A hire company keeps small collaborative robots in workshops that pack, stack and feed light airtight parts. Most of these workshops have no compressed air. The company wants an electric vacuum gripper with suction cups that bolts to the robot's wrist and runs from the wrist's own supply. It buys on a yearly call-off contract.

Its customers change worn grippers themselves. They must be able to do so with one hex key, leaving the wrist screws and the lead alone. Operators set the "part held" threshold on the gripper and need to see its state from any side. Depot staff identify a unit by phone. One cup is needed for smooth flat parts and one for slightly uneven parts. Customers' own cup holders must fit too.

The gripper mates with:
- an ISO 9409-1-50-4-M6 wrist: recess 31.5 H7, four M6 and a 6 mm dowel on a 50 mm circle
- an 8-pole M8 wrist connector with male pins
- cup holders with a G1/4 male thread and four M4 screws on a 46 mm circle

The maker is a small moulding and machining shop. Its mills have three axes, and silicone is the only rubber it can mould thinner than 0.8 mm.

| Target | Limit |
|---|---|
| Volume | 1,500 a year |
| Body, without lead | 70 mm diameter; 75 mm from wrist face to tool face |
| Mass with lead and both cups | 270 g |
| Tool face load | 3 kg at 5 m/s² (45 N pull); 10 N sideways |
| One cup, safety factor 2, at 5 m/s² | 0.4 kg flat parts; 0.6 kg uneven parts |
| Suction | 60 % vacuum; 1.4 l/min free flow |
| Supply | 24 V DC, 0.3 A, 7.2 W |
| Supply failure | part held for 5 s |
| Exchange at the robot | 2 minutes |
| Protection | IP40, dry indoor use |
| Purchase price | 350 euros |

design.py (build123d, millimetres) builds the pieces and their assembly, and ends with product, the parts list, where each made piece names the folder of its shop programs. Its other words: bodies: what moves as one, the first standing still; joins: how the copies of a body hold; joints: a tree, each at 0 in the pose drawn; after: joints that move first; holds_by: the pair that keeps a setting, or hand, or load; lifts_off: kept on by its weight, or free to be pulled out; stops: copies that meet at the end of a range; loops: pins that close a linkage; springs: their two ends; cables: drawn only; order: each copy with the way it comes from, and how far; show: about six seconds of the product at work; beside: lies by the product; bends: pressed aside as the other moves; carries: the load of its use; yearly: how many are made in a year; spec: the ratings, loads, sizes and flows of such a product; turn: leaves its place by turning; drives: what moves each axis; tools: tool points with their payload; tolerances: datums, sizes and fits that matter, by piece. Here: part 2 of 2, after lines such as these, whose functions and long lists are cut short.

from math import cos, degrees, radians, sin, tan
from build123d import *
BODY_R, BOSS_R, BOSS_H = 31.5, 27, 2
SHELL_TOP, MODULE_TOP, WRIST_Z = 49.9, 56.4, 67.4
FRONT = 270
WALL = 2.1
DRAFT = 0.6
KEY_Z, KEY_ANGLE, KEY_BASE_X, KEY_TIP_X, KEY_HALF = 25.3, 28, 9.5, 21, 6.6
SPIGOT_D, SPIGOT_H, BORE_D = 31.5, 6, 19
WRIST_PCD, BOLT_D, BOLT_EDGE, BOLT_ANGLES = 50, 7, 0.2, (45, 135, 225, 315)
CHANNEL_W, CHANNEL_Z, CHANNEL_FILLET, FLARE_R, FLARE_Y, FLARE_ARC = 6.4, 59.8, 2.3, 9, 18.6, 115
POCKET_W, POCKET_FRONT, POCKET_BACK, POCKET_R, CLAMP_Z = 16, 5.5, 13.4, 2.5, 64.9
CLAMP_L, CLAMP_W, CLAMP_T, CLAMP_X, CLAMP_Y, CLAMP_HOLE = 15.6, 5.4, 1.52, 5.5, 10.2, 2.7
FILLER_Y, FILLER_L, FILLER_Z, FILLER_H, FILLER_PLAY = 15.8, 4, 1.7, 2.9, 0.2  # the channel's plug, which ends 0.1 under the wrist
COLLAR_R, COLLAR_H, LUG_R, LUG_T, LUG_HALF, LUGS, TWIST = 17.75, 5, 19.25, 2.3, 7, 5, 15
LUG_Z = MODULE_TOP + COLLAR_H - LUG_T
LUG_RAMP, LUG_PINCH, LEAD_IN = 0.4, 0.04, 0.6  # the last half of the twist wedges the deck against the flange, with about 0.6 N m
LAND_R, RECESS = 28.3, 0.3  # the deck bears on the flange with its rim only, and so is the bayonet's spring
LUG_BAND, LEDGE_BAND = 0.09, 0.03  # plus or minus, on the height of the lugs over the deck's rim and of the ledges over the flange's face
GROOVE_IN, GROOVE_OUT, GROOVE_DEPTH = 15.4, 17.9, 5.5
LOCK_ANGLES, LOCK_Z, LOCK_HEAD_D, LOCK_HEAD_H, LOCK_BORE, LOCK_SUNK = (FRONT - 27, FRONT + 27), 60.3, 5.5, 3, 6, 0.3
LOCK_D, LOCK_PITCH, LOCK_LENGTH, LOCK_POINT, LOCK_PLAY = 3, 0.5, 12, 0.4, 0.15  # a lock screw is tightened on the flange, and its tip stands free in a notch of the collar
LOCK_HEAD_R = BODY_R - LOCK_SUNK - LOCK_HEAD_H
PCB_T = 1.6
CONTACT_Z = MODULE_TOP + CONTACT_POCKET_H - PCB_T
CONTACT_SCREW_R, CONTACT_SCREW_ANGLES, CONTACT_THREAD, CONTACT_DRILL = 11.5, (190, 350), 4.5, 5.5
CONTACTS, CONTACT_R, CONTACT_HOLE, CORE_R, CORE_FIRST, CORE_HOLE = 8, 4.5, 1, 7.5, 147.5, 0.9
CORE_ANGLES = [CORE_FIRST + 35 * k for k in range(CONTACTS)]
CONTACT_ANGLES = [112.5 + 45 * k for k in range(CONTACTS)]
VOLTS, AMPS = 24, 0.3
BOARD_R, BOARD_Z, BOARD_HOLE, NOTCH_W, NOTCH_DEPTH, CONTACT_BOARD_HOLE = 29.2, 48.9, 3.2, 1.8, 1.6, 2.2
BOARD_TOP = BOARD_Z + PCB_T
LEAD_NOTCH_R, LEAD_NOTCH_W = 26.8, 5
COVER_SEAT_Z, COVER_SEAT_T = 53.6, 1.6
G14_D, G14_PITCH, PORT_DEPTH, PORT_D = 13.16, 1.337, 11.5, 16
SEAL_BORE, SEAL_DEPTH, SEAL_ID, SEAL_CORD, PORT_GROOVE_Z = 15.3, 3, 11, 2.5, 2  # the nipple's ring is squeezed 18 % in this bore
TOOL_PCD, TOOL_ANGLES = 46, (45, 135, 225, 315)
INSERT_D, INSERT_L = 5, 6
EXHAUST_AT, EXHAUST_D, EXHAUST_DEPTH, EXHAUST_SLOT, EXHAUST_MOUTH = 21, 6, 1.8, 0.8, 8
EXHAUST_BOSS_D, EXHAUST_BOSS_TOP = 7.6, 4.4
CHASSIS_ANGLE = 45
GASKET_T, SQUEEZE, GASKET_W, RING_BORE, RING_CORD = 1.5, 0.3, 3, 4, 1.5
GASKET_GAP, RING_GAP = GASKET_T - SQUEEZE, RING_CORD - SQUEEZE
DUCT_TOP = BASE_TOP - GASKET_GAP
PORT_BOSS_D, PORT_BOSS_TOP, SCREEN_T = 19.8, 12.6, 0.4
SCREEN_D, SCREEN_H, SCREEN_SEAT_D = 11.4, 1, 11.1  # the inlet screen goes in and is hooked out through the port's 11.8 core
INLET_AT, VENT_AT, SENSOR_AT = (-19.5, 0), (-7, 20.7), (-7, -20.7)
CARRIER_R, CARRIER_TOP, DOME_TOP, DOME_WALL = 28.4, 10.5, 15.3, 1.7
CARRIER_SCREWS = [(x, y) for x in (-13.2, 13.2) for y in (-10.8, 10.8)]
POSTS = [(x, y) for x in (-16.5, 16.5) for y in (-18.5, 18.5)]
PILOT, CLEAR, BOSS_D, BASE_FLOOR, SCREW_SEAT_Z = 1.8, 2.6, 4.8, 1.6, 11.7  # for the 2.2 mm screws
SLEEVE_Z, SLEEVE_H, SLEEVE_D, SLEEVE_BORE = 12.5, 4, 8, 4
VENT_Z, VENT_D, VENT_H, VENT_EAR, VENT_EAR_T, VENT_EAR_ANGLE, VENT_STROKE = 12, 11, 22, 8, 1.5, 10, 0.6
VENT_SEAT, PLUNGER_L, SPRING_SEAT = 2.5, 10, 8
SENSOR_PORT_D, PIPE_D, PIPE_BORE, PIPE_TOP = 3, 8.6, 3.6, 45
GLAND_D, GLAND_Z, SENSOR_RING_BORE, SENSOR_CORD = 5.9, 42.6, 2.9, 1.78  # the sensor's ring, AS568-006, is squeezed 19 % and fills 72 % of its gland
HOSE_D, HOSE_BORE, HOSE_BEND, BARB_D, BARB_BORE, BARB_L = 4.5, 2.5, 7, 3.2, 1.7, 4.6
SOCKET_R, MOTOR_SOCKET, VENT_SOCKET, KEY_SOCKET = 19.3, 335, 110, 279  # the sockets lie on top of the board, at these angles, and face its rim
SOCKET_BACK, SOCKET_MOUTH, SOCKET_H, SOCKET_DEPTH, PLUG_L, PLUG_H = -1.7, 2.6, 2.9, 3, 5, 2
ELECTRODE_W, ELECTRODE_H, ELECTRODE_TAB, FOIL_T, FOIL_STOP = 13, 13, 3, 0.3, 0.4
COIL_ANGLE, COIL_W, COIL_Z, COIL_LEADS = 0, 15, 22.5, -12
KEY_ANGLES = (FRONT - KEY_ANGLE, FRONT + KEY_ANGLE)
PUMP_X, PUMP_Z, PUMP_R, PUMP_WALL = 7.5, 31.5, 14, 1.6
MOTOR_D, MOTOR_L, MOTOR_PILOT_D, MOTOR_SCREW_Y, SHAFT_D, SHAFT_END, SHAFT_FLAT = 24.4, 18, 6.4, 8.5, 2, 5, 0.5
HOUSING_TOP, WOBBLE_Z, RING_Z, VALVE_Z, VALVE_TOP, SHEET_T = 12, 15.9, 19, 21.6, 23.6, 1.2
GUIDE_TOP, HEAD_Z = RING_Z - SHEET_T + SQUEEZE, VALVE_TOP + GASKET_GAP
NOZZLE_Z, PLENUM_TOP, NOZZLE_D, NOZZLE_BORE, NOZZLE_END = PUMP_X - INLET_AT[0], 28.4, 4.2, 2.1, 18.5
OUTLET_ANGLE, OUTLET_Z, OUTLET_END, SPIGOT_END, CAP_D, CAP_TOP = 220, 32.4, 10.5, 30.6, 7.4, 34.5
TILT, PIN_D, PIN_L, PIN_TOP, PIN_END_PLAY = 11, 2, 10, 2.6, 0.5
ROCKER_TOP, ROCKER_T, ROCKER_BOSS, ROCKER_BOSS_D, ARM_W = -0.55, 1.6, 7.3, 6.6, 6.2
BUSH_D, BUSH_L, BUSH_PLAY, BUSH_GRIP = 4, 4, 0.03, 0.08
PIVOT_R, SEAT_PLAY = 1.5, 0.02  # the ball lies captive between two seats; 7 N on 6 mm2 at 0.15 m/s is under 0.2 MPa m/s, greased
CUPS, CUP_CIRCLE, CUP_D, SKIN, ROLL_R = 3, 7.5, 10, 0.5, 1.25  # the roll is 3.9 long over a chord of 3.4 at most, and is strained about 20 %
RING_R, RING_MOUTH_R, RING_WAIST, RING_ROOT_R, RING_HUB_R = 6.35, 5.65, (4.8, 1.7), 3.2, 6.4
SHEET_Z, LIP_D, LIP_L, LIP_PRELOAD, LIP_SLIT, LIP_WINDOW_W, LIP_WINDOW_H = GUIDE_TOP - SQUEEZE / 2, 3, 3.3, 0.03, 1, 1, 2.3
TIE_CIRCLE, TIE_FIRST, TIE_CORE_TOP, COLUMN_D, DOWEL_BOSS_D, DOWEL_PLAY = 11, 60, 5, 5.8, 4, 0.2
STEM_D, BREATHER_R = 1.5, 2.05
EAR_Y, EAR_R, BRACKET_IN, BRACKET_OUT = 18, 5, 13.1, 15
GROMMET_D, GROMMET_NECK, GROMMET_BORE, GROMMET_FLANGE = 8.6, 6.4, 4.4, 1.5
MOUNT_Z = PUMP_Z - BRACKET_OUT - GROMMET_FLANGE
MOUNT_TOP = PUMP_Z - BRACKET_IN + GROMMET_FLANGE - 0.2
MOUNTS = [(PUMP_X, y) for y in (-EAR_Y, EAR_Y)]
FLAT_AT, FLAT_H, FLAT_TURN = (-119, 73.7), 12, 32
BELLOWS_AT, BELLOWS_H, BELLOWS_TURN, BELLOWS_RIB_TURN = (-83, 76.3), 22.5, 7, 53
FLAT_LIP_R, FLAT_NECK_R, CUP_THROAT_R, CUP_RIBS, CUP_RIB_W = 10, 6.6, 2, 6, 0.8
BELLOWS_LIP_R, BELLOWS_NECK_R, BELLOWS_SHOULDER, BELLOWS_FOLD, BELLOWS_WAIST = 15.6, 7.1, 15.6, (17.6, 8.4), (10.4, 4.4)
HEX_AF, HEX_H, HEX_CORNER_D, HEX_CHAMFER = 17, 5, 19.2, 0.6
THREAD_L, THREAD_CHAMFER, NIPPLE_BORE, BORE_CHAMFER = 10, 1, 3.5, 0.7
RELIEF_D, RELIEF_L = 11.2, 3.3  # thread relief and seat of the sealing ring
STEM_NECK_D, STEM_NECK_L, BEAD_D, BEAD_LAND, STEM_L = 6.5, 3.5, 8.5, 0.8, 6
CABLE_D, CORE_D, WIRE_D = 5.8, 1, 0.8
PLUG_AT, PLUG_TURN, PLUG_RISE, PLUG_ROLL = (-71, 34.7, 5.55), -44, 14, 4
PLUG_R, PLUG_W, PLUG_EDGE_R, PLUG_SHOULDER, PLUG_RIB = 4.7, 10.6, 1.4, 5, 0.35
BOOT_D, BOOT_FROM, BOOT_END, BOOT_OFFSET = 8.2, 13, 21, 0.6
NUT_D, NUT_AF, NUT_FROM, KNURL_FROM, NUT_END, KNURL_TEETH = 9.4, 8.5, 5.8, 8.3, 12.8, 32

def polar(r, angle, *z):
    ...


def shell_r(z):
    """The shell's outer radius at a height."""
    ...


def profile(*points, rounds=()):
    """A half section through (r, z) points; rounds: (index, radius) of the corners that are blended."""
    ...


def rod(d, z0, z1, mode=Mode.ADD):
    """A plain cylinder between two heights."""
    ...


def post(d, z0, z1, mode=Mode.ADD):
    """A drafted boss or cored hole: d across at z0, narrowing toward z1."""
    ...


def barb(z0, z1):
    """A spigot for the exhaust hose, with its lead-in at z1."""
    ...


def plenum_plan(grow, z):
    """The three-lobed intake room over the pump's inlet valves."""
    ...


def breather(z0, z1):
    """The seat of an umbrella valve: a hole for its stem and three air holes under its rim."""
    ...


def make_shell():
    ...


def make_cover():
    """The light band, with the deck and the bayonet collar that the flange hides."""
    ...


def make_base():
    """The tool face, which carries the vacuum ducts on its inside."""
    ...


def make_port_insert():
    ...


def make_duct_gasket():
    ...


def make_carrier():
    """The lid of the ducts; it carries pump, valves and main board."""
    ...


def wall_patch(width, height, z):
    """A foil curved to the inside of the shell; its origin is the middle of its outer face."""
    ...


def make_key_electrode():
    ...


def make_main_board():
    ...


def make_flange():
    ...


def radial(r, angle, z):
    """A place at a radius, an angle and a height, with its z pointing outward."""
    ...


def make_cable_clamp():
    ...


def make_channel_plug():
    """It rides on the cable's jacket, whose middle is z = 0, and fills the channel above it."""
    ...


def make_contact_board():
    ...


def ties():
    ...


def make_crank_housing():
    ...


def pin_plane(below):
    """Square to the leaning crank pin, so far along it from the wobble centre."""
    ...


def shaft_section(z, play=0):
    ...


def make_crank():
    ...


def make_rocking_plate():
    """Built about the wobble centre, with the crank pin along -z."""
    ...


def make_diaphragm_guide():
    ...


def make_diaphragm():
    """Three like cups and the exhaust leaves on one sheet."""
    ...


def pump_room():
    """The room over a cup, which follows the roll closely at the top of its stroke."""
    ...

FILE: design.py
def make_valve_plate():
    room = pump_room()
    with BuildPart() as plate:
        rod(2 * PUMP_R - 0.2, VALVE_Z, VALVE_TOP)
        post(7.2, VALVE_TOP, PLENUM_TOP - RING_GAP)
        post(RING_BORE + 0.05, PLENUM_TOP - RING_GAP, SPIGOT_END)
        rod(2 * RING_HUB_R, RING_Z, VALVE_Z)
        with PolarLocations(CUP_CIRCLE, CUPS):  # rings that clamp the sheet round each cup
            rod(2 * RING_R, RING_Z, VALVE_Z)
            add(room, mode=Mode.SUBTRACT)
            breather(VALVE_Z, VALVE_TOP)
        with Locations((0, 0, RING_Z)), PolarLocations(0, CUPS):  # exhaust windows
            Box(CUP_CIRCLE - RING_ROOT_R, LIP_WINDOW_W, LIP_WINDOW_H, align=(Align.MIN, Align.CENTER, Align.MIN), mode=Mode.SUBTRACT)
        rod(LIP_D, RING_Z, RING_Z + LIP_L + 0.4, Mode.SUBTRACT)
        rod(2, RING_Z, SPIGOT_END, Mode.SUBTRACT)
        with ties():
            rod(DOWEL_BOSS_D + DOWEL_PLAY, VALVE_Z, VALVE_TOP, Mode.SUBTRACT)
    return plate.part


def make_pump_gasket():
    with BuildPart() as gasket:
        extrude(plenum_plan(GASKET_W, 0), GASKET_T)
        extrude(plenum_plan(0, 0), GASKET_T, mode=Mode.SUBTRACT)
    return gasket.part


def outlet():
    """The root of the outlet nozzle, with its z pointing along it."""
    return radial(0, OUTLET_ANGLE, OUTLET_Z)


def make_pump_cover():
    with BuildPart() as cover:
        rod(2 * PUMP_R - 0.2, HEAD_Z, NOZZLE_Z)
        extrude(plenum_plan(PUMP_WALL, NOZZLE_Z), PLENUM_TOP + PUMP_WALL - NOZZLE_Z)
        with Locations(Plane.YZ.location * Pos(0, NOZZLE_Z)):  # inlet nozzle
            rod(NOZZLE_D, CUP_CIRCLE, NOZZLE_END - 0.8)
            with Locations((0, 0, NOZZLE_END - 0.4)):
                Cone(NOZZLE_D / 2, NOZZLE_D / 2 - 0.3, 0.8)
            rod(NOZZLE_BORE, CUP_CIRCLE, NOZZLE_END, Mode.SUBTRACT)
        post(CAP_D, PLENUM_TOP + PUMP_WALL, CAP_TOP)
        with Locations(outlet()):
            barb(0, OUTLET_END)
            post(BARB_BORE, OUTLET_END, 0, Mode.SUBTRACT)
        extrude(plenum_plan(0, HEAD_Z), PLENUM_TOP - HEAD_Z, taper=DRAFT, mode=Mode.SUBTRACT)
        post(RING_BORE + 0.4, PLENUM_TOP, CAP_TOP - 1.2, Mode.SUBTRACT)
        with ties():
            rod(COLUMN_D - 0.4, VALVE_TOP, HEAD_Z)  # foot that sets the gasket's squeeze
            rod(DOWEL_BOSS_D, VALVE_TOP - 0.9, VALVE_TOP)
            rod(CLEAR, VALVE_Z, NOZZLE_Z, Mode.SUBTRACT)
    return cover.part


# ================================================================ cups
def make_nipple():
    """G1/4 male (ISO 228); z = 0 is the hexagon's underside."""
    with BuildPart() as nipple:
        top, corner, flat, thread = HEX_H + THREAD_L, HEX_CORNER_D / 2, HEX_AF / 2, G14_D / 2
        bore, neck, bead = NIPPLE_BORE / 2, STEM_NECK_D / 2, BEAD_D / 2
        revolve(profile((bore, -STEM_L), (neck, -STEM_L), (bead, -STEM_NECK_L - BEAD_LAND), (bead, -STEM_NECK_L), (neck, -STEM_NECK_L), (neck, 0),
                        (flat, 0), (corner, HEX_CHAMFER), (corner, HEX_H - HEX_CHAMFER), (flat, HEX_H),
                        (RELIEF_D / 2, HEX_H), (RELIEF_D / 2, HEX_H + RELIEF_L), (thread, HEX_H + RELIEF_L), (thread, top - THREAD_CHAMFER),
                        (thread - THREAD_CHAMFER, top), (bore + BORE_CHAMFER, top), (bore, top - BORE_CHAMFER)), Axis.Z)
        with BuildSketch(Plane.XY.offset(-STEM_L)):
            RegularPolygon(flat, 6, major_radius=False)
        extrude(amount=top + STEM_L, mode=Mode.INTERSECT)
    return nipple.part


def cup_socket(top):
    """The inside of a cup's neck, which is stretched over the nipple's bead."""
    return [(STEM_NECK_D / 2 - 0.15, top), (STEM_NECK_D / 2 - 0.15, top - STEM_NECK_L), (BEAD_D / 2, top - STEM_NECK_L), (BEAD_D / 2, top - STEM_L - 0.3)]


def make_flat_cup():
    with BuildPart() as cup:
        revolve(profile(*cup_socket(FLAT_H), (CUP_THROAT_R, FLAT_H - STEM_L - 0.3), (CUP_THROAT_R, 2), (FLAT_NECK_R, 1.5), (FLAT_LIP_R - 0.4, 0), (FLAT_LIP_R, 0),
                        (FLAT_LIP_R, 0.5), (7.7, 1.7), (7.5, 2.6), (5.8, 3.3), (FLAT_NECK_R - 0.2, 5.4), (FLAT_NECK_R, FLAT_H), rounds=((10, 0.5), (11, 0.8), (12, 1.3))), Axis.Z)
        with PolarLocations((CUP_THROAT_R + FLAT_NECK_R) / 2, CUP_RIBS):  # cleats on which the work rests
            with Locations((0, 0, 1.6)):
                Box(3, CUP_RIB_W + 0.4, 1.2)
    return cup.part


def make_bellows_cup():
    """One and a half folds."""
    with BuildPart() as cup:
        neck, shoulder, lip, (fold, fold_z), (waist, waist_z) = BELLOWS_NECK_R, BELLOWS_SHOULDER, BELLOWS_LIP_R, BELLOWS_FOLD, BELLOWS_WAIST
        revolve(profile(*cup_socket(BELLOWS_H), (5, shoulder - 0.4), (neck - 0.5, shoulder - 1.1), (fold - 2, fold_z), (waist - 2, waist_z), (lip - 0.6, 0), (lip, 0), (lip, 0.55),
                        BELLOWS_WAIST, BELLOWS_FOLD, (neck, shoulder), (neck, BELLOWS_H), rounds=((7, 1), (11, 0.5), (12, 0.9), (13, 1))), Axis.Z)
        for k in range(CUP_RIBS // 2):  # stiffening ribs on neck, fold and lip
            with BuildSketch(Plane.XZ.rotated((0, 0, 360 / CUP_RIBS * k))):
                Polygon((neck - 0.5, BELLOWS_H - 0.5), (neck - 0.5, shoulder), (fold - 2.2, fold_z + 1), (fold - 1.6, fold_z + 1.2), (neck + 0.3, shoulder + 0.3),
                        (neck + 0.3, BELLOWS_H - 0.5), align=None)
                Polygon((waist + 1, waist_z - 1), (lip - 1, 1), (lip - 0.8, 1.3), (waist + 1.2, waist_z - 0.5), align=None)
                mirror(about=Plane.YZ)
            extrude(amount=CUP_RIB_W / 2, both=True)
    return cup.part


# ================================================================ bought parts
def make_socket_screw(d, length, head_d, head_h, key, point=0):
    with BuildPart() as screw:
        rod(d, -length, 0)
        rod(head_d, 0, head_h)
        chamfer(screw.edges().sort_by(Axis.Z)[-1], 0.2)
        if point:
            chamfer(screw.edges().sort_by(Axis.Z)[0], point)
        with BuildSketch(Plane.XY.offset(head_h)):
            RegularPolygon(key / 2, 6, major_radius=False)
        extrude(amount=-0.55 * head_h, mode=Mode.SUBTRACT)
    return screw.part


def make_pan_screw(d, length, head_d, head_h, point=0.12, washer=0):
    with BuildPart() as screw:
        tip = d * point
        revolve(profile((0, -length), (d / 2 - min(tip, 0.4 * d), -length), (d / 2, tip - length), (d / 2, 0), (head_d / 2, 0), (head_d / 2, head_h), (0, head_h),
                        rounds=((5, head_h / 2),)), Axis.Z)
        if washer:
            rod(washer, 0, 0.6)
        with Locations((0, 0, head_h)):
            Box(0.55 * head_d, 0.25 * d, head_h, mode=Mode.SUBTRACT)
            Box(0.25 * d, 0.55 * head_d, head_h, mode=Mode.SUBTRACT)
    return screw.part


def make_lock_screw():
    return make_socket_screw(LOCK_D, LOCK_LENGTH, LOCK_HEAD_D, LOCK_HEAD_H, 2.5, point=LOCK_POINT)


def make_tube(d, bore, length):
    with BuildPart() as tube:
        rod(d, 0, length)
        rod(bore, 0, length, Mode.SUBTRACT)
    return tube.part


def make_inlet_sleeve():
    return make_tube(SLEEVE_D, SLEEVE_BORE, SLEEVE_H)


def make_exhaust_hose():
    """In the chassis' frame: from the pump's outlet along its side, round the motor and down to the base."""
    head, out = Vector(PUMP_X - OUTLET_Z, 0, PUMP_Z), Vector(0, -sin(radians(OUTLET_ANGLE)), -cos(radians(OUTLET_ANGLE)))
    along, down, hug = Vector(1, 0, 0), Vector(0, 0, -1), (MOTOR_D + HOSE_D) / 2 + 0.3
    bend = head + out * (OUTLET_END + 0.3)
    run, foot = bend + (out + along) * HOSE_BEND, Vector(EXHAUST_AT, 0, EXHAUST_BOSS_TOP + BARB_L)
    with BuildPart() as hose:
        with BuildLine() as path:
            Line(head + out * (OUTLET_END - BARB_L), bend)
            TangentArc(bend, run, tangent=out)
            straight = Line(run, (PUMP_X, run.Y, run.Z))
            turn = Bezier(straight @ 1, straight @ 1 + along * 10, (EXHAUST_AT, hug, PUMP_Z + 9), (EXHAUST_AT, hug, PUMP_Z))
            wrap = TangentArc(turn @ 1, (EXHAUST_AT, hug * cos(radians(50)), PUMP_Z - hug * sin(radians(50))), tangent=down)
            Bezier(wrap @ 1, wrap @ 1 + (wrap % 1) * 5, foot - down * 5, foot)
            Line(foot, foot + down * (BARB_L - 0.2))
        with BuildSketch(Plane(head + out * (OUTLET_END - BARB_L), z_dir=out)):
            Circle(HOSE_D / 2)
            Circle(HOSE_BORE / 2, mode=Mode.SUBTRACT)
        sweep(path=path.wire())
    return hose.part


def make_tool_insert():
    with BuildPart() as insert:
        rod(INSERT_D, -INSERT_L, 0)
        rod(4, -INSERT_L, 0, Mode.SUBTRACT)
    return insert.part


def make_o_ring(bore, cord):
    with BuildPart() as ring:
        Torus((bore + cord) / 2, cord / 2)
    return ring.part


def make_screen(d):
    with BuildPart() as screen:
        with BuildSketch():
            Circle(d / 2)
            count = int((d - 1.5) / 1.6)
            with GridLocations(1.2, 1.2, count + 1, count + 1):
                Rectangle(0.8, 0.8, mode=Mode.SUBTRACT)
        extrude(amount=SCREEN_T)
    return screen.part


def make_inlet_screen():
    """z = 0 is its mesh, from which the soft rim stands toward the port's mouth."""
    mesh = make_screen(SCREEN_D - 0.4)
    with BuildPart() as screen:
        rod(SCREEN_D, -SCREEN_H, 0)
        rod(SCREEN_D - 2 * SCREEN_H, -SCREEN_H, 0, Mode.SUBTRACT)
        with Locations((0, 0, -SCREEN_T)):
            add(mesh)
    return screen.part


def make_ball(r):
    with BuildPart() as ball:
        Sphere(r)
    return ball.part


def make_crank_pin():
    with BuildPart() as pin:
        rod(PIN_D, 0, PIN_L)
        chamfer(pin.edges().filter_by(GeomType.CIRCLE), 0.2)
    return pin.part


def make_umbrella_valve():
    """z = 0 is its seat; the stem passes through a plate 2 thick."""
    with BuildPart() as valve:
        r = STEM_D / 2
        revolve(profile((0, -0.8), (1.2, -0.75), (3, -0.3), (3, 0), (2.7, 0), (1.2, -0.25), (r, -0.25), (r, 2), (1.1, 2), (1.1, 2.4), (0.5, 3.2), (0.4, 4), (0, 4)), Axis.Z)
    return valve.part


def make_grommet():
    with BuildPart() as grommet:
        neck = BRACKET_OUT - BRACKET_IN
        rod(GROMMET_D, 0, neck + 2 * GROMMET_FLANGE)
        revolve(profile((GROMMET_NECK / 2, GROMMET_FLANGE), (GROMMET_D, GROMMET_FLANGE), (GROMMET_D, GROMMET_FLANGE + neck), (GROMMET_NECK / 2, GROMMET_FLANGE + neck)),
                Axis.Z, mode=Mode.SUBTRACT)
        rod(GROMMET_BORE, 0, neck + 2 * GROMMET_FLANGE, Mode.SUBTRACT)
    return grommet.part


def make_motor_stator():
    with BuildPart() as stator:
        rod(MOTOR_D, -MOTOR_L, 0)
        fillet(stator.edges().filter_by(GeomType.CIRCLE), 0.6)
        rod(MOTOR_PILOT_D, 0, 1.4)
        rod(SHAFT_D + 0.04, 1 - MOTOR_L, 1.4, Mode.SUBTRACT)
        rod(11.5, 3.9 - MOTOR_L, -2.9, Mode.SUBTRACT)
        with Locations((0, -MOTOR_SCREW_Y), (0, MOTOR_SCREW_Y)):
            rod(2.5, -4.2, 0, Mode.SUBTRACT)
    return stator.part


def make_motor_rotor():
    with BuildPart() as rotor:
        rod(SHAFT_D, 1.2 - MOTOR_L, 1.6)
        rod(11, 4 - MOTOR_L, -3)
        extrude(shaft_section(1.6), SHAFT_END - 1.6)
    return rotor.part


def make_vent_valve():
    """z = 0 is its mounting face; ambient air comes in at the side and goes out through the nose."""
    with BuildPart() as valve:
        rod(VENT_D, 0, VENT_H)
        chamfer(valve.edges().sort_by(Axis.Z)[-1], 0.5)
        rod(4, -2, 0)
        with BuildSketch():
            SlotCenterPoint((VENT_EAR / 2, 0), (VENT_EAR, 0), 5)
            with Locations((VENT_EAR, 0)):
                Circle(CLEAR / 2, mode=Mode.SUBTRACT)
        extrude(amount=VENT_EAR_T)
        rod(4.1, VENT_SEAT, VENT_SEAT + PLUNGER_L + VENT_STROKE, Mode.SUBTRACT)
        rod(6, VENT_SEAT, VENT_SEAT + 2, Mode.SUBTRACT)
        rod(1.5, -2, VENT_SEAT, Mode.SUBTRACT)
        with Locations((0, 0, VENT_SEAT + 1)):
            Cylinder(0.8, VENT_D, rotation=(90, 0, 0), mode=Mode.SUBTRACT)
    return valve.part


def make_vent_plunger():
    with BuildPart() as plunger:
        rod(4, 0, PLUNGER_L)
        rod(2.7, SPRING_SEAT - VENT_SEAT, PLUNGER_L, Mode.SUBTRACT)
    return plunger.part


def make_vent_spring():
    return make_tube(2.5, 2, VENT_SEAT + PLUNGER_L + VENT_STROKE - SPRING_SEAT)


def make_spring_contact():
    with BuildPart() as contact:
        rod(1.9, 0, 0.5)
        rod(1.5, 0, 5)
        rod(CONTACT_HOLE - 0.2, -PCB_T - 0.6, 0)
        rod(1, 0, CONTACT_Z - BOARD_TOP)
        fillet(contact.edges().sort_by(Axis.Z)[-1], 0.3)
    return contact.part


def make_pressure_sensor():
    with BuildPart() as sensor:
        Box(7, 7, 3.5, align=(Align.CENTER, Align.CENTER, Align.MAX))
        with Locations((0, 0, -0.15)):
            with GridLocations(8.4, 2.54, 2, 3):
                Box(1.6, 0.5, 0.3)
        rod(SENSOR_PORT_D, -10, -3.5)
        chamfer(sensor.edges().sort_by(Axis.Z)[0], 0.4)
        rod(1, -10, -2, Mode.SUBTRACT)
    return sensor.part


def make_socket(ways):
    """JST SH, side entry; it stands on z = 0 and opens toward +x, and its rib keys the plug."""
    with BuildPart() as socket:
        with Locations((SOCKET_MOUTH, 0, SOCKET_H / 2)):
            Box(SOCKET_MOUTH - SOCKET_BACK, ways + 2, SOCKET_H, align=(Align.MAX, Align.CENTER, Align.CENTER))
            Box(SOCKET_DEPTH, ways + 1, PLUG_H, align=(Align.MAX, Align.CENTER, Align.CENTER), mode=Mode.SUBTRACT)
            with Locations((0, 0, PLUG_H / 2)):
                Box(SOCKET_DEPTH, 0.6, 0.3, align=(Align.MAX, Align.CENTER, Align.MAX))
    return socket.part


def make_plug(ways):
    with BuildPart() as plug:
        with Locations((SOCKET_MOUTH - SOCKET_DEPTH, 0, SOCKET_H / 2)):
            Box(PLUG_L, ways + 1, PLUG_H + 0.04, align=(Align.MIN, Align.CENTER, Align.CENTER))
            with Locations((0, 0, PLUG_H / 2)):
                Box(SOCKET_DEPTH, 0.7, 0.7, align=(Align.MIN, Align.CENTER, Align.CENTER), mode=Mode.SUBTRACT)
            with Locations((PLUG_L, 0)):
                Box(1, ways + 2, SOCKET_H - 0.4, align=(Align.MAX, Align.CENTER, Align.CENTER))
    return plug.part


def make_connector_body():
    """Angled M8 connector, 8 poles (IEC 61076-2-104): the nut lies along x and the cable leaves along y."""
    with BuildPart() as body:
        with BuildSketch(Plane.YZ):
            Circle(PLUG_R)
            Rectangle(PLUG_SHOULDER, 2 * PLUG_R, align=(Align.MIN, Align.CENTER))
        extrude(amount=PLUG_W / 2, both=True)
        fillet([e for e in body.edges() if abs(e.center().X) > PLUG_W / 2 - 0.1 and e.center().Y < PLUG_SHOULDER - 0.1], PLUG_EDGE_R)
        with BuildSketch(Plane.XZ.offset(-PLUG_SHOULDER)):
            RectangleRounded(PLUG_W, 2 * PLUG_R, PLUG_EDGE_R)
        with BuildSketch(Plane.XZ.offset(-BOOT_FROM)):
            with Locations((BOOT_OFFSET, 0)):
                RectangleRounded(BOOT_D, BOOT_D, BOOT_D / 2 - 0.1)
        loft()
        with Locations(Pos(BOOT_OFFSET, 0) * Rot(-90, 0, 0)):
            rod(BOOT_D, BOOT_FROM - 0.5, BOOT_END)
        fillet(body.edges().sort_by(Axis.Y)[-1], 0.7)
        with BuildSketch(Plane.YZ):  # rib round the elbow
            with Locations((1, 0)):
                SlotCenterToCenter(2, 2 * (PLUG_R + PLUG_RIB))
        extrude(amount=PLUG_RIB, both=True)
        with Locations(Rot(0, 90, 0)):
            rod(6.4, PLUG_W / 2 - 0.3, NUT_FROM + 0.9)
            rod(5.4, PLUG_W / 2, NUT_END - 0.5)
            with PolarLocations(1.7, CONTACTS - 1):
                rod(0.7, KNURL_FROM, NUT_END, Mode.SUBTRACT)
            rod(0.7, KNURL_FROM, NUT_END, Mode.SUBTRACT)
    return body.part


def make_connector_nut():
    with BuildPart() as nut:
        rod(NUT_D, KNURL_FROM, NUT_END)
        chamfer(nut.edges().filter_by(GeomType.CIRCLE), 0.3)
        with BuildSketch(Plane.XY.offset(KNURL_FROM)):
            with PolarLocations(NUT_D / 2, KNURL_TEETH):
                Ellipse(0.16, 0.36)
        extrude(amount=NUT_END - KNURL_FROM, mode=Mode.SUBTRACT)
        with BuildSketch(Plane.XY.offset(NUT_FROM)):
            RegularPolygon(NUT_AF / 2, 6, major_radius=False, rotation=20)
            Circle(NUT_D / 2 - 0.2, mode=Mode.INTERSECT)
        extrude(amount=KNURL_FROM - NUT_FROM)
        rod(6.4, NUT_FROM, NUT_END, Mode.SUBTRACT)
        rod(8, NUT_FROM + 0.9, NUT_END, Mode.SUBTRACT)
    return nut.part


# ================================================================ places
CHASSIS = Rot(0, 0, CHASSIS_ANGLE)
PUMP = CHASSIS * Plane((PUMP_X, 0, PUMP_Z), x_dir=(0, 0, -1), z_dir=(-1, 0, 0)).location
VENT = CHASSIS * Pos(*VENT_AT, VENT_Z) * Rot(0, 0, VENT_EAR_ANGLE)
CONNECTOR = Pos(*PLUG_AT) * Rot(0, 0, PLUG_TURN) * Rot(PLUG_RISE, 0, 0) * Rot(0, PLUG_ROLL, 0)
FLIP = Rot(180, 0, 0)


def on_wall(angle, z):
    return Rot(0, 0, angle) * Pos(shell_r(z) - WALL, 0, z) * Rot(0, DRAFT, 0)


def on_lands(angle):
    """A socket on top of the main board."""
    return CHASSIS * Rot(0, 0, angle) * Pos(SOCKET_R, 0, BOARD_TOP)


if __name__ == "__main__":
    short_screw, pump_screw = make_pan_screw(2.2, 9.5, 4.2, 1.8, 0.8), make_pan_screw(2.2, 22, 4.2, 1.8, 0.8)
    mount_screw, cover_screw = make_pan_screw(2.2, 8, 4.2, 1.8, 0.8, washer=7), make_pan_screw(2.9, 13, 5.5, 2.4, 0.8)
    motor_screw, board_screw = make_pan_screw(2.5, 5, 5, 2.1), make_pan_screw(2, 5, 4, 1.6)
    clamp_screw, lock_screw, tool_insert = make_socket_screw(2.5, 6, 4.5, 2.5, 2), make_lock_screw(), make_tool_insert()
    umbrella, grommet, contact, electrode = make_umbrella_valve(), make_grommet(), make_spring_contact(), make_key_electrode()
    small_ring, seal, nipple, socket, plug = make_o_ring(RING_BORE, RING_CORD), make_o_ring(SEAL_ID, SEAL_CORD), make_nipple(), make_socket(4), make_plug(4)
    assembly = Compound(children=[
        CHASSIS * make_base(),  # Base-1
        Pos(0, 0, SEAL_DEPTH) * make_port_insert(),  # Port insert-1
        *[CHASSIS * Pos(*polar(TOOL_PCD / 2, a)) * FLIP * tool_insert for a in TOOL_ANGLES],  # Tool insert
        Pos(0, 0, PORT_BOSS_TOP) * make_inlet_screen(),  # Inlet screen-1
        CHASSIS * Pos(EXHAUST_AT, 0, EXHAUST_DEPTH - SCREEN_T) * make_screen(EXHAUST_D - 0.2),  # Exhaust screen-1
        Location() * make_shell(),  # Shell-1
        *[on_wall(a, KEY_Z) * electrode for a in KEY_ANGLES],  # Key electrode
        on_wall(COIL_ANGLE, COIL_Z) * wall_patch(COIL_W, COIL_W, COIL_Z),  # NFC coil-1
        CHASSIS * Pos(0, 0, DUCT_TOP - SQUEEZE / 2) * make_duct_gasket(),  # Duct gasket-1
        CHASSIS * make_carrier(),  # Carrier-1
        *[CHASSIS * Pos(*spot, SCREW_SEAT_Z) * short_screw for spot in CARRIER_SCREWS],  # Carrier screw
        CHASSIS * Pos(*INLET_AT, SLEEVE_Z) * make_inlet_sleeve(),  # Inlet sleeve-1
        CHASSIS * Pos(*SENSOR_AT, GLAND_Z + SENSOR_CORD / 2) * make_o_ring(SENSOR_RING_BORE, SENSOR_CORD),  # Sensor seal-1
        VENT * make_vent_valve(),  # Vent valve-1
        VENT * Pos(0, 0, VENT_SEAT) * make_vent_plunger(),  # Vent plunger-1
        VENT * Pos(0, 0, SPRING_SEAT) * make_vent_spring(),  # Vent spring-1
        VENT * Pos(VENT_EAR, 0, VENT_EAR_T) * short_screw,  # Carrier screw-5
        VENT * Pos(0, 0, -RING_GAP / 2) * small_ring,  # O-ring-1
        PUMP * make_motor_stator(),  # Motor stator-1
        PUMP * make_motor_rotor(),  # Motor rotor-1
        PUMP * make_crank_housing(),  # Crank housing-1
        *[PUMP * Pos(0, y, PUMP_WALL) * motor_screw for y in (-MOTOR_SCREW_Y, MOTOR_SCREW_Y)],  # Motor screw
        PUMP * make_crank(),  # Crank-1
        PUMP * pin_plane(PIN_TOP + PIN_L).location * make_crank_pin(),  # Crank pin-1
        PUMP * pin_plane(0).location * make_rocking_plate(),  # Rocking plate-1
        PUMP * pin_plane(ROCKER_BOSS).location * make_tube(BUSH_D, PIN_D + BUSH_PLAY, BUSH_L),  # Crank bush-1
        PUMP * Pos(0, 0, WOBBLE_Z) * make_ball(PIVOT_R),  # Pivot ball-1
        PUMP * make_diaphragm_guide(),  # Diaphragm guide-1
        PUMP * make_diaphragm(),  # Diaphragm-1
        PUMP * make_valve_plate(),  # Valve plate-1
        *[PUMP * Pos(*polar(CUP_CIRCLE, 360 / CUPS * k, VALVE_Z)) * umbrella for k in range(CUPS)],  # Umbrella valve
        CHASSIS * Pos(*INLET_AT, CARRIER_TOP) * FLIP * umbrella,  # Umbrella valve-4
        PUMP * Pos(0, 0, VALVE_TOP - SQUEEZE / 2) * make_pump_gasket(),  # Pump gasket-1
        PUMP * Pos(0, 0, PLENUM_TOP - RING_GAP / 2) * small_ring,  # O-ring-2
        PUMP * make_pump_cover(),  # Pump cover-1
        *[PUMP * Pos(*polar(TIE_CIRCLE, TIE_FIRST + 360 / CUPS * k, NOZZLE_Z)) * pump_screw for k in range(CUPS)],  # Pump screw
        *[CHASSIS * Pos(*spot, MOUNT_Z) * grommet for spot in MOUNTS],  # Damping grommet
        *[CHASSIS * Pos(*spot, MOUNT_TOP) * mount_screw for spot in MOUNTS],  # Mount screw
        CHASSIS * make_exhaust_hose(),  # Exhaust hose-1
        CHASSIS * Pos(0, 0, BOARD_Z) * make_main_board(),  # Main board-1
        *[Pos(*polar(CONTACT_R, a, BOARD_TOP)) * contact for a in CONTACT_ANGLES],  # Spring contact
        CHASSIS * Pos(*SENSOR_AT, BOARD_Z) * make_pressure_sensor(),  # Pressure sensor-1
        *[on_lands(a) * socket for a in (MOTOR_SOCKET, KEY_SOCKET)],  # Four-way socket
        *[on_lands(a) * plug for a in (MOTOR_SOCKET, KEY_SOCKET)],  # Four-way plug
        on_lands(VENT_SOCKET) * make_socket(2),  # Two-way socket-1
        on_lands(VENT_SOCKET) * make_plug(2),  # Two-way plug-1
        Location() * make_cover(),  # Cover-1
        *[CHASSIS * Pos(*spot, COVER_SEAT_Z) * cover_screw for spot in POSTS],  # Cover screw
        Location() * make_flange(),  # Flange-1
        Pos(0, 0, CONTACT_Z) * make_contact_board(),  # Contact board-1
        *[Pos(*polar(CONTACT_SCREW_R, a, CONTACT_Z)) * FLIP * board_screw for a in CONTACT_SCREW_ANGLES],  # Board screw
        Pos(0, CLAMP_Y, CLAMP_Z) * make_cable_clamp(),  # Cable clamp-1
        Pos(0, FILLER_Y, CHANNEL_Z + CABLE_D / 2) * make_channel_plug(),  # Channel plug-1
        *[Pos(x, CLAMP_Y, CLAMP_Z + CLAMP_T) * clamp_screw for x in (-CLAMP_X, CLAMP_X)],  # Clamp screw
        *[radial(LOCK_HEAD_R, a, LOCK_Z) * lock_screw for a in LOCK_ANGLES],  # Lock screw
        CONNECTOR * make_connector_body(),  # Connector body-1
        CONNECTOR * Rot(0, 90, 0) * make_connector_nut(),  # Connector nut-1
        Pos(*FLAT_AT) * make_flat_cup(),  # Flat cup-1
        Pos(*BELLOWS_AT) * Rot(0, 0, BELLOWS_RIB_TURN) * make_bellows_cup(),  # Bellows cup-1
        Pos(*FLAT_AT, FLAT_H) * Rot(0, 0, FLAT_TURN) * nipple,  # Nipple-1
        Pos(*BELLOWS_AT, BELLOWS_H) * Rot(0, 0, BELLOWS_TURN) * nipple,  # Nipple-2
        *[Pos(*spot, h + HEX_H + SEAL_CORD / 2) * seal for spot, h in ((FLAT_AT, FLAT_H), (BELLOWS_AT, BELLOWS_H))],  # Nipple seal
    ])


# ================================================================ product
def located(place, *point):
    return [round(v, 2) for v in (place * Pos(*point)).position]


def way(place, *direction):
    return [round(v, 5) for v in (place * Pos(*direction)).position - place.position]


def copies(piece, count):
    return [f"{piece}-{k + 1}" for k in range(count)]


def made(folder, material, finish, **more):
    return {"folder": folder, "material": material, "finish": finish, **more}


def bought(name, material, finish, grams, **more):
    return {"bought": name, "material": material, "finish": finish, "grams": grams, **more}

def thread(male, d, pitch, start, end):
    return {"male": male, "d": d, "pitch": pitch, "from": start, "to": end}


def put(names, side=None, travel=80, **more):
    return {"put": [names] if isinstance(names, str) else names, **({"from": side, "travel": travel} if side else {}), **more}


def at_lugs(z, band):
    """The five faces by which lugs and ledges bear on each other, held to a band."""
    return [{"at": list(polar((GROOVE_OUT + LUG_R) / 2, FRONT + 360 / LUGS * k - LUG_HALF / 2, z)), "place": band} for k in range(LUGS)]


def wire(colour, *stations):
    """A lead inside the module, through (point, direction) pairs in the chassis' frame."""
    return {"d": WIRE_D, "finish": f"{colour} plastic", "through": [["module", located(CHASSIS, *p), way(CHASSIS, *d)] for p, d in stations]}


def to_plug(angle, pin, ways):
    """A lead's last stations: up through the notch in the board's rim, and inward into its plug."""
    place, y, bend = Rot(0, 0, angle), (ways - 1) / 2 - pin, 3 * WIRE_D
    r, z, inward = LEAD_NOTCH_R + 0.9, BOARD_TOP + SOCKET_H / 2, polar(-1, angle, 0)
    return ((located(place, r, y, BOARD_Z - 1), UP), (located(place, r, y, z - bend), UP), (located(place, r - bend, y, z), inward),
            (located(place, SOCKET_R + SOCKET_MOUTH - SOCKET_DEPTH + PLUG_L, y, z), inward))


def from_wall(angle, z, top):
    return polar(shell_r(z) - WALL - FOIL_T - WIRE_D / 2, angle - CHASSIS_ANGLE, z + top - 1), UP


def core(k, colour, crest):
    """One core of the lead, from the end of the jacket over its loop, if it has one, down to its hole in the contact board."""
    x, z = polar(CABLE_D / 2 - 1.2, 200 - 220 * k / (CONTACTS - 1))
    start, end = [x, JACKET_END, CHANNEL_Z + CABLE_D / 2 + z], list(polar(CORE_R, CORE_ANGLES[k], CONTACT_Z + PCB_T))
    along = [end[0] - start[0], end[1] - start[1], 0]
    stations = [(start, [0.15 * x, -1, 0.7]), (list(crest), along)] if crest else [(start, [0.6 * x, -1, 0])]
    return {"d": CORE_D, "finish": f"{colour} plastic", "through": [["flange", *station] for station in (*stations, (end, DOWN))]}


UP, DOWN = [0, 0, 1], [0, 0, -1]
HEAD, MOTOR_END, PIN_WAY = way(PUMP, 0, 0, 1), way(PUMP, 0, 0, -1), way(PUMP * pin_plane(0).location, 0, 0, 1)
JACKET_END = 7
CORES = (("#7a4a2a", None), ("#9a9a9a", (-4.3, 2.8, 65)), ("#4f9a2f", (-2.6, -0.5, 69.4)), ("#e0c020", (-1, 0, 70.8)),
         ("#c02020", (1.2, -1.6, 69.6)), ("#3f86d0", (4, 0, 71)), ("#e0a0a8", (4.8, 2.6, 66)), ("#f0f0f0", None))
MOTOR, VALVE = "brushless motor 2418 with driver and stall cut-out, 24 V 5 W, 6 mN m at 5000 rpm", "solenoid valve 2/2, normally closed, 24 V 1.2 W, bore 1.5"
LEAD = "sensor lead, 8 x 0.14 mm2, with angled M8 connector, 30 V 1.5 A"  # cut so that 150 stand out of the flange
BLACK, GREEN, RED_RUBBER = "#26272a plastic", "#5fb868 plastic", "#b8503a rubber"
LOCK_TURNS, BAYONET_LIFT = 7, COLLAR_H - 0.1
UNLOCKED = {f"{side} lock screw": 360 * LOCK_TURNS for side in ("left", "right")}
ON_LAND = [0, -(LAND_R + BODY_R) / 2, MODULE_TOP]
MOTOR_TOP = PUMP_Z + MOTOR_D / 2
PAYLOAD, PULL = 3, 45  # kg, and the newtons with which they pull at 5 m/s2

product = {
    "name": "Electric vacuum gripper with two suction cups",
    "yearly": 1500,
    "pieces": {
        "Flange": made("flange", "aluminium 6061-T6", "aluminium"),
        "Cable clamp": made("cable_clamp", "stainless steel 304", "stainless steel"),
        "Channel plug": made("channel_plug", "silicone", "#8d9498 rubber"),
        "Contact board": made("contact_board", "FR4", "green plastic"),
        "Cover": made("cover", "PC", "#c2c2c0 plastic"),
        "Shell": made("shell", "PC-ABS", "#dcdcd4 plastic"),
        "Base": made("base", "PBT-GF30", "#cfcfc8 plastic"),
        "Port insert": made("port_insert", "brass C360", "brass"),
        "Duct gasket": made("duct_gasket", "silicone", RED_RUBBER),  # 40 Shore A, so that the carrier hardly bows over it
        "Carrier": made("carrier", "PBT-GF30", "#55585c plastic"),
        "Inlet sleeve": made("inlet_sleeve", "silicone", "#d8d8d0 rubber"),
        "Key electrode": made("key_electrode", "copper", "copper"),
        "Main board": made("main_board", "FR4", "green plastic"),
        "Crank housing": made("crank_housing", "PBT-GF30", BLACK),
        "Crank": made("crank", "acetal (POM)", "white plastic"),
        "Rocking plate": made("rocking_plate", "acetal (POM)", "white plastic"),
        "Diaphragm guide": made("diaphragm_guide", "PBT-GF30", BLACK),
        "Diaphragm": made("diaphragm", "silicone", RED_RUBBER),  # 60 Shore A, a high-tear grade for pump diaphragms
        "Valve plate": made("valve_plate", "PBT-GF30", BLACK),
        "Pump gasket": made("pump_gasket", "silicone", RED_RUBBER),  # 40 Shore A
        "Pump cover": made("pump_cover", "PBT-GF30", BLACK),
        "Nipple": made("nipple", "aluminium 6061-T6", "aluminium"),
        "Flat cup": made("flat_cup", "silicone", GREEN),
        "Bellows cup": made("bellows_cup", "TPU", GREEN),
        "Motor stator": bought(MOTOR, "steel", "zinc steel", 23, threads=[thread(False, 2.5, 0.45, [0, y, 0], [0, y, -4.2]) for y in (-MOTOR_SCREW_Y, MOTOR_SCREW_Y)]),
        "Motor rotor": bought(MOTOR, "steel", "steel", 7),
        "Vent valve": bought(VALVE, "steel", "zinc steel", 9),
        "Vent plunger": bought(VALVE, "stainless steel 430", "steel", 0.8),
        "Vent spring": bought(VALVE, "stainless spring steel 301", "stainless steel", 0.03),
        "Umbrella valve": bought("umbrella check valve 6 mm", "silicone", RED_RUBBER, 0.03),
        "Damping grommet": bought("damping grommet 8.6 x 4.4", "silicone", "#3a6ab0 rubber", 0.2),
        "Inlet screen": bought("press-in screen 11.4 for G1/4 ports, mesh moulded into a soft rim", "TPE", "#8a8d90 rubber", 0.1),
        "Exhaust hose": bought("silicone hose 4.5 x 2.5, 100 long", "silicone", "#d8d8d0 rubber", 1.3, tube=HOSE_D),
        "Exhaust screen": bought("self-adhesive vent mesh 5.8", "stainless steel 304", "stainless steel", 0.05),
        "NFC coil": bought("self-adhesive NFC antenna 15 x 15 on ferrite sheet, 13.56 MHz, with leads", "polyimide", "#b06a20 plastic", 0.3),
        "Pressure sensor": bought("pressure sensor XGZP6859D, 0 to -100 kPa, 3.3 V", "PPS", "black plastic", 0.5),
        "Spring contact": bought("spring contact 1.5 x 7, stroke 1.5, gilded, 2 A", "brass", "gold", 0.07),
        "Four-way socket": bought("socket JST SM04B-SRSS, 1 A", "PA6", "#e6dfc8 plastic", 0.1),
        "Four-way plug": bought("plug JST SHR-04V, 1 A", "PA6", "white plastic", 0.06),
        "Two-way socket": bought("socket JST SM02B-SRSS, 1 A", "PA6", "#e6dfc8 plastic", 0.07),
        "Two-way plug": bought("plug JST SHR-02V, 1 A", "PA6", "white plastic", 0.04),
        "Connector body": bought(LEAD, "PUR", "black plastic", 11),
        "Connector nut": bought(LEAD, "brass", "nickel", 1.2),
        "Lock screw": bought("socket cap screw M3 x 12 to ISO 4762, with locking patch", "steel", "zinc steel", 0.9,
                             threads=[thread(True, LOCK_D, LOCK_PITCH, [0, 0, 0], [0, 0, LOCK_POINT - LOCK_LENGTH])]),
        "Mount screw": bought("flange-head screw for plastics 2.2 x 8", "steel", "zinc steel", 0.5, threads=[thread(True, 2.2, -0.99, [0, 0, 0], [0, 0, -8])]),
        "Tool insert": {"bought": "INSERT M4x6"},
        "Carrier screw": {"bought": "TAPPING 2.2x9.5"},
        "Pump screw": {"bought": "TAPPING 2.2x22"},
        "Cover screw": {"bought": "TAPPING 2.9x13"},
        "Motor screw": {"bought": "ISO7045 M2.5x5"},  # set with a thread locker that suits plastics, as are the board and clamp screws
        "Board screw": {"bought": "ISO7045 M2x5"},
        "Clamp screw": {"bought": "ISO4762 M2.5x6", "finish": "zinc steel"},
        "Crank pin": bought("hardened and ground dowel pin 2 x 10 to ISO 8734", "bearing steel 100Cr6", "steel", 0.25),
        "Crank bush": bought("oiled sintered bronze bush 2 x 4 x 4", "sintered bronze", "bronze", 0.25),
        "Pivot ball": {"bought": "BALL 3"},
        "Sensor seal": {"bought": "ORING 2.9x1.78"},
        "O-ring": {"bought": "ORING 4x1.5"},
        "Nipple seal": {"bought": "ORING 11x2.5"},
    },
    "bodies": {
        "module": ["Shell-1"],
        "rotor": ["Motor rotor-1", "Crank-1", "Crank pin-1"],
        "rocker": ["Rocking plate-1", "Crank bush-1"],
        "plunger": ["Vent plunger-1"],
        "flange": ["Flange-1", "Contact board-1", "Cable clamp-1", "Channel plug-1", *copies("Board screw", 2), *copies("Clamp screw", 2)],
        "left screw": ["Lock screw-1"],
        "right screw": ["Lock screw-2"],
    },
    "joins": [
        ["Base-1", "Port insert-1", "overmould"],
        *[[name, "Base-1", "press"] for name in copies("Tool insert", 4)],  # pressed in hot, so that the plastic flows into the knurl
        ["Exhaust screen-1", "Base-1", "glue"],
        *[[name, "Shell-1", "glue"] for name in (*copies("Key electrode", 2), "NFC coil-1")],
        ["Inlet sleeve-1", "Carrier-1", "press"],
        ["Channel plug-1", "Flange-1", "glue"],  # with silicone adhesive, to the channel's two walls
        ["Inlet screen-1", "Base-1", "press"],
        *[["Exhaust hose-1", name, "press"] for name in ("Pump cover-1", "Base-1")],
        ["Crank bush-1", "Rocking plate-1", "press"],
        ["Umbrella valve-4", "Carrier-1", "snap"],
        *[[name, "Valve plate-1", "snap"] for name in copies("Umbrella valve", 3)],
        *[[name, "Crank housing-1", "snap"] for name in copies("Damping grommet", 2)],
        ["Crank-1", "Motor rotor-1", "press"],  # the flat carries the torque; the rocking plate keeps crank and pin from walking off
        ["Crank pin-1", "Crank-1", "press"],
        *[[name, "Main board-1", "solder"] for name in (*copies("Spring contact", CONTACTS), *copies("Four-way socket", 2), "Two-way socket-1", "Pressure sensor-1")],
        *[[f"{size}-way plug-{k}", f"{size}-way socket-{k}", "press"] for size, k in (("Four", 1), ("Four", 2), ("Two", 1))],  # held by friction and made to be pulled again
        ["Flat cup-1", "Nipple-1", "snap"],
        ["Bellows cup-1", "Nipple-2", "snap"],
        *[[f"Nipple seal-{k}", f"Nipple-{k}", "snap"] for k in (1, 2)],  # stretched over the thread into its relief
    ],
    "joints": [
        {"name": "pump", "type": "hinge", "on": "module", "moves": "rotor", "at": located(PUMP, 0, 0, 0), "axis": HEAD},
        # The rocking plate leans on the guide's ball and turns on the crank pin; it is the diaphragm's stems that keep it from spinning
        {"name": "wobble", "type": "ball", "on": "module", "moves": "rocker", "at": located(PUMP, 0, 0, WOBBLE_Z), "axis": PIN_WAY, "range": [-2 * TILT - 1, 2 * TILT + 1]},
        {"name": "vent", "type": "slide", "on": "module", "moves": "plunger", "at": located(VENT, 0, 0, VENT_SEAT), "axis": UP, "range": [0, VENT_STROKE]},
        # Twisted home, the lugs wedge on their ledges; the lock screws then enter the collar's notches, so that it can't turn back
        {"name": "bayonet", "type": "turn-slide", "on": "module", "moves": "flange", "at": [0, 0, MODULE_TOP], "axis": UP, "range": {"turn": [0, TWIST], "slide": [0, BAYONET_LIFT]},
         "after": {"bayonet.turn": TWIST, **UNLOCKED}, "lifts_off": True, "holds_by": "hand"},
        # Seven turns free the collar; the screws have no outer stop and can be turned right out
        *[{"name": f"{side} lock screw", "type": "screw", "on": "flange", "moves": f"{side} screw", "at": list(polar(BODY_R, a, LOCK_Z)), "axis": list(polar(1, a, 0)),
           "pitch": LOCK_PITCH, "range": [0, 360 * LOCK_TURNS]} for side, a in zip(("left", "right"), LOCK_ANGLES)],
    ],
    "loops": [{"between": ["rocker", "rotor"], "at": located(PUMP * pin_plane(0).location, 0, 0, BUSH_L / 2 - ROCKER_BOSS), "axis": PIN_WAY}],
    "bends": [["Diaphragm-1", "Rocking plate-1"]],
    "springs": [{"copy": "Vent spring-1", "from": ["plunger", located(VENT, 0, 0, SPRING_SEAT)], "to": ["module", located(VENT, 0, 0, VENT_SEAT + PLUNGER_L + VENT_STROKE)]}],
    "stops": [{"joint": "vent", "at": 0, "between": ["Vent plunger-1", "Vent valve-1"]},
              {"joint": "vent", "at": VENT_STROKE, "between": ["Vent plunger-1", "Vent valve-1"]},
              *[{"joint": "bayonet.turn", "at": end, "between": ["Flange-1", "Cover-1"]} for end in (0, TWIST)],
              *[{"joint": joint, "at": 0, "between": [f"Lock screw-{k}", "Flange-1"]} for k, joint in enumerate(UNLOCKED, 1)]],
    "drives": [
        {"joint": "pump", "by": ["Motor stator-1", "Motor rotor-1"], "rated": 0.006, "peak": 0.015, "speed": 5000 * 6},
        {"joint": "vent", "by": ["Vent valve-1", "Vent plunger-1"], "rated": 0.8, "peak": 1.2, "speed": 60},
    ],
    # 3 kg is the tool face's rating, which takes a holder with four cups. With a safety factor of 2 at 5 m/s2, the flat cup alone lifts 0.5 kg and the bellows cup 0.7 kg.
    "tools": [{"on": "Port insert-1", "at": [0, 0, 0], "payload_kg": PAYLOAD}],
    # Rails: 24 V, 0.3 A from the robot's wrist, by the lead, the contact board and the spring contacts, behind a 0.5 A fuse; 3.3 V, 0.06 A from the step-down converter.
    # Motor: 24 V, 0.2 A, held to 0.22 A at start by a current-limiting switch, to its own driver, with speed and tacho lines, by a four-way plug.
    # A thermostat over the motor cuts that supply at 65 C, and the controller stops the motor when its tacho fails. Vent valve: 24 V, 0.05 A, switched by a MOSFET, by a two-way plug.
    # Keys and NFC coil: to the controller's touch inputs and the tag, by a four-way plug. The pressure sensor is soldered to the main board.
    # RS-485: by two cores of the lead and two spring contacts, past a TVS array, to the transceiver.
    # There is no stop button: the robot's safety circuit cuts the 24 V, and the check valve and the closed vent then keep the vacuum for a while.
    "cables": [
        {"d": CABLE_D, "finish": "#8d9498 plastic", "through": [
            ["flange", [0, JACKET_END, CHANNEL_Z + CABLE_D / 2], [0, 1, 0]], ["flange", [0, 15, CHANNEL_Z + CABLE_D / 2], [0, 1, 0]], ["flange", [3.3, BODY_R, 63.5], [0.22, 1, -0.14]],
            ["module", [12.5, 66, 50], [0.1, 1, -0.45]], ["module", [3, 88.5, 29], [-0.57, 0.16, -0.64]], ["module", [-27, 75.5, 14], [-0.66, -0.56, -0.12]],
            ["module", located(CONNECTOR, BOOT_OFFSET, BOOT_END, 0), way(CONNECTOR, 0, -1, 0)]]},
        *[core(k, colour, crest) for k, (colour, crest) in enumerate(CORES)],
        *[wire(colour, ((PUMP_X + MOTOR_L - 2 - 1.2 * k, -3, MOTOR_TOP - 0.4), (0, -1, 0.5)), ((23.4 - 1.1 * k, -8 - 0.8 * k, 43.6), (0.3, -1, -0.1)), *to_plug(MOTOR_SOCKET, k, 4))
          for k, colour in enumerate(("red", "black", "blue", "yellow"))],
        *[wire(colour, ((VENT_AT[0] - 1.2 * k, VENT_AT[1], VENT_Z + VENT_H), UP), ((VENT_AT[0] - 1.2 - 1.1 * k, 23.4, 41), (-0.2, 0.7, 1)), *to_plug(VENT_SOCKET, 1 - k, 2))
          for k, colour in enumerate(("red", "black"))],
        wire("white", from_wall(KEY_ANGLES[0], KEY_Z, ELECTRODE_H / 2 + ELECTRODE_TAB), ((-21, -12, 42), (1, -0.4, 0.1)), ((-7, -14.5, 42), (1, -0.15, 0)),
             ((0.8, -22, 42), (0.35, -1, 0)), *to_plug(KEY_SOCKET, 3, 4)),
        wire("white", from_wall(KEY_ANGLES[1], KEY_Z, ELECTRODE_H / 2 + ELECTRODE_TAB), ((-2.5, -27.8, 40), (1, 0, 0.3)), *to_plug(KEY_SOCKET, 2, 4)),
        *[wire("orange", from_wall(COIL_ANGLE + COIL_LEADS + side, COIL_Z, COIL_W / 2), ((10.6, -25.9, 38 + 0.5 * side), (-1, -0.4, 0.7)), *to_plug(KEY_SOCKET, k, 4))
          for k, side in enumerate((1, -1))],
    ],
    "beside": ["Flat cup-1", "Bellows cup-1", *copies("Nipple", 2), *copies("Nipple seal", 2)],
    "order": [
        put("Port insert-1"),
        put("Base-1", UP, 15),  # moulded round the insert
        put([*copies("Tool insert", 4), "Exhaust screen-1"], DOWN, 10),
        {"group": "shell", "steps": [put("Shell-1"), *[put(name, path=[list(polar(-4, a, 0)), [0, 0, 40]])
                                                      for name, a in zip((*copies("Key electrode", 2), "NFC coil-1"), (*KEY_ANGLES, COIL_ANGLE))]]},
        put("@shell", UP, 15),
        put("Duct gasket-1", UP, 68),
        {"group": "carrier", "steps": [put("Carrier-1"), put(["Umbrella valve-4", "O-ring-1"], UP, 45), put("Sensor seal-1", UP, 12), put("Inlet sleeve-1", UP, 45),
                                       put(["Vent valve-1", "Vent plunger-1", "Vent spring-1"], UP, 45), put("Carrier screw-5", UP, 45)]},
        put("@carrier", UP, 75),
        put(copies("Carrier screw", 4), UP, 120),
        put("Inlet screen-1", DOWN, 15),
        {"group": "pump", "steps": [
            put(["Motor stator-1", "Motor rotor-1"]), put("Crank housing-1", HEAD, 12), put(copies("Motor screw", 2), HEAD, 20),
            {"group": "crank", "steps": [put("Crank-1"), put("Crank pin-1", PIN_WAY, 8)]}, put("@crank", HEAD, 15),
            {"group": "cups", "steps": [put("Diaphragm guide-1"), put("Pivot ball-1", MOTOR_END, 8), put("Diaphragm-1", HEAD, 15),
                                        {"group": "rocker", "steps": [put("Rocking plate-1"), put("Crank bush-1", [-v for v in PIN_WAY], 6)]}, put("@rocker", MOTOR_END, 8)]},
            put("@cups", path=[[7 * v for v in PIN_WAY], [10 * v for v in HEAD]]),
            {"group": "valves", "steps": [put("Valve plate-1"), put(copies("Umbrella valve", 3), MOTOR_END, 8)]}, put("@valves", HEAD, 8),
            put(["Pump gasket-1", "O-ring-2"], HEAD, 12), put("Pump cover-1", HEAD, 12), put(copies("Pump screw", 3), HEAD, 30),
            put(copies("Damping grommet", 2), DOWN, 8)]},
        put("@pump", UP, 135),
        put(copies("Mount screw", 2), UP, 160),
        put("Exhaust hose-1", in_place="threaded"),  # its foot goes on the base's spigot before the pump comes, and its head on the pump after
        {"group": "board", "steps": [put("Main board-1"), put(copies("Spring contact", CONTACTS), UP, 5),
                                     put([*copies("Four-way socket", 2), "Two-way socket-1"], UP, 5), put("Pressure sensor-1", DOWN, 5)]},
        put("@board", UP, 150),
        *[put(name, path=[way(on_lands(a), SOCKET_DEPTH + 0.2, 0, 0), [0, 0, 20]])
          for name, a in (("Four-way plug-1", MOTOR_SOCKET), ("Four-way plug-2", KEY_SOCKET), ("Two-way plug-1", VENT_SOCKET))],
        put("Cover-1", UP, 170),
        put(copies("Cover screw", 4), UP, 192),
        {"group": "flange", "steps": [put("Flange-1"), put("Contact board-1", DOWN, 5), put(copies("Board screw", 2), DOWN, 10),
                                      put("Cable clamp-1", UP, 10), put(copies("Clamp screw", 2), UP, 15),
                                      put("Channel plug-1", UP, 12)]},
        put("@flange", UP, 210, turn={"at": [0, 0, 0], "axis": UP, "angle": TWIST}),
        *[put(f"Lock screw-{k + 1}", path=[list(polar(20, a, 0)), [0, 0, 210]]) for k, a in enumerate(LOCK_ANGLES)],
        put(["Connector body-1", "Connector nut-1"], UP, 10),  # it comes on the lead, which is soldered and clamped into the flange beforehand
        put(["Flat cup-1", "Bellows cup-1"], UP, 10),
        put(copies("Nipple", 2), UP, 10),
        put(copies("Nipple seal", 2), UP, 12),
    ],
    "show": [
        {"light": True, "seconds": 0.3},
        {"move": {"pump": 1440}, "seconds": 1.8, "steady": True},
        {"move": {"vent": VENT_STROKE}, "seconds": 0.3},
        {"move": {"vent": 0}, "seconds": 0.3},
        {"move": UNLOCKED, "seconds": 0.7},
        {"move": {"bayonet.turn": TWIST}, "seconds": 0.6},
        {"move": {"bayonet.slide": BAYONET_LIFT}, "seconds": 0.6},
        {"move": {"bayonet.slide": 0}, "seconds": 0.5},
        {"move": {"bayonet.turn": 0}, "seconds": 0.5},
        {"move": dict.fromkeys(UNLOCKED, 0), "seconds": 0.6},
    ],
    "tolerances": {
        "Flange": {"datums": [ON_LAND], "features": [{"at": list(polar(SPIGOT_D / 2, FRONT, WRIST_Z + SPIGOT_H / 2)), "size": "h7"}, *at_lugs(LUG_Z, LEDGE_BAND)]},
        "Cover": {"datums": [ON_LAND], "features": at_lugs(LUG_Z - LUG_PINCH, LUG_BAND)},
    },
    "carries": [{"on": ["Port insert-1"], "newtons": PULL}],
    "spec": {
        "grams": 224 + 17,
        "size": [None, None, WRIST_Z + SPIGOT_H], "volts": VOLTS, "watts": VOLTS * AMPS, "ip": 40,
        "mates": [["Port insert-1", "G1/4"], ["Nipple-1", "G1/4"], ["Nipple-2", "G1/4"], ["Flange-1", f"PCD {WRIST_PCD}"], ["Base-1", f"PCD {TOOL_PCD}"]],
        "loads": [{"on": "Port insert-1", "newtons": PULL, "way": DOWN}, {"on": "Port insert-1", "newtons": 10, "way": [1, 0, 0]}],
        "flows": [{"of": "air", "bar": 0.6, "in": located(VENT, 0, 4, VENT_SEAT + 1), "out": [0, 0, 2], "open": {"vent": VENT_STROKE}, "shut": {"vent": 0}, "bore": 0.5}],
    },
}
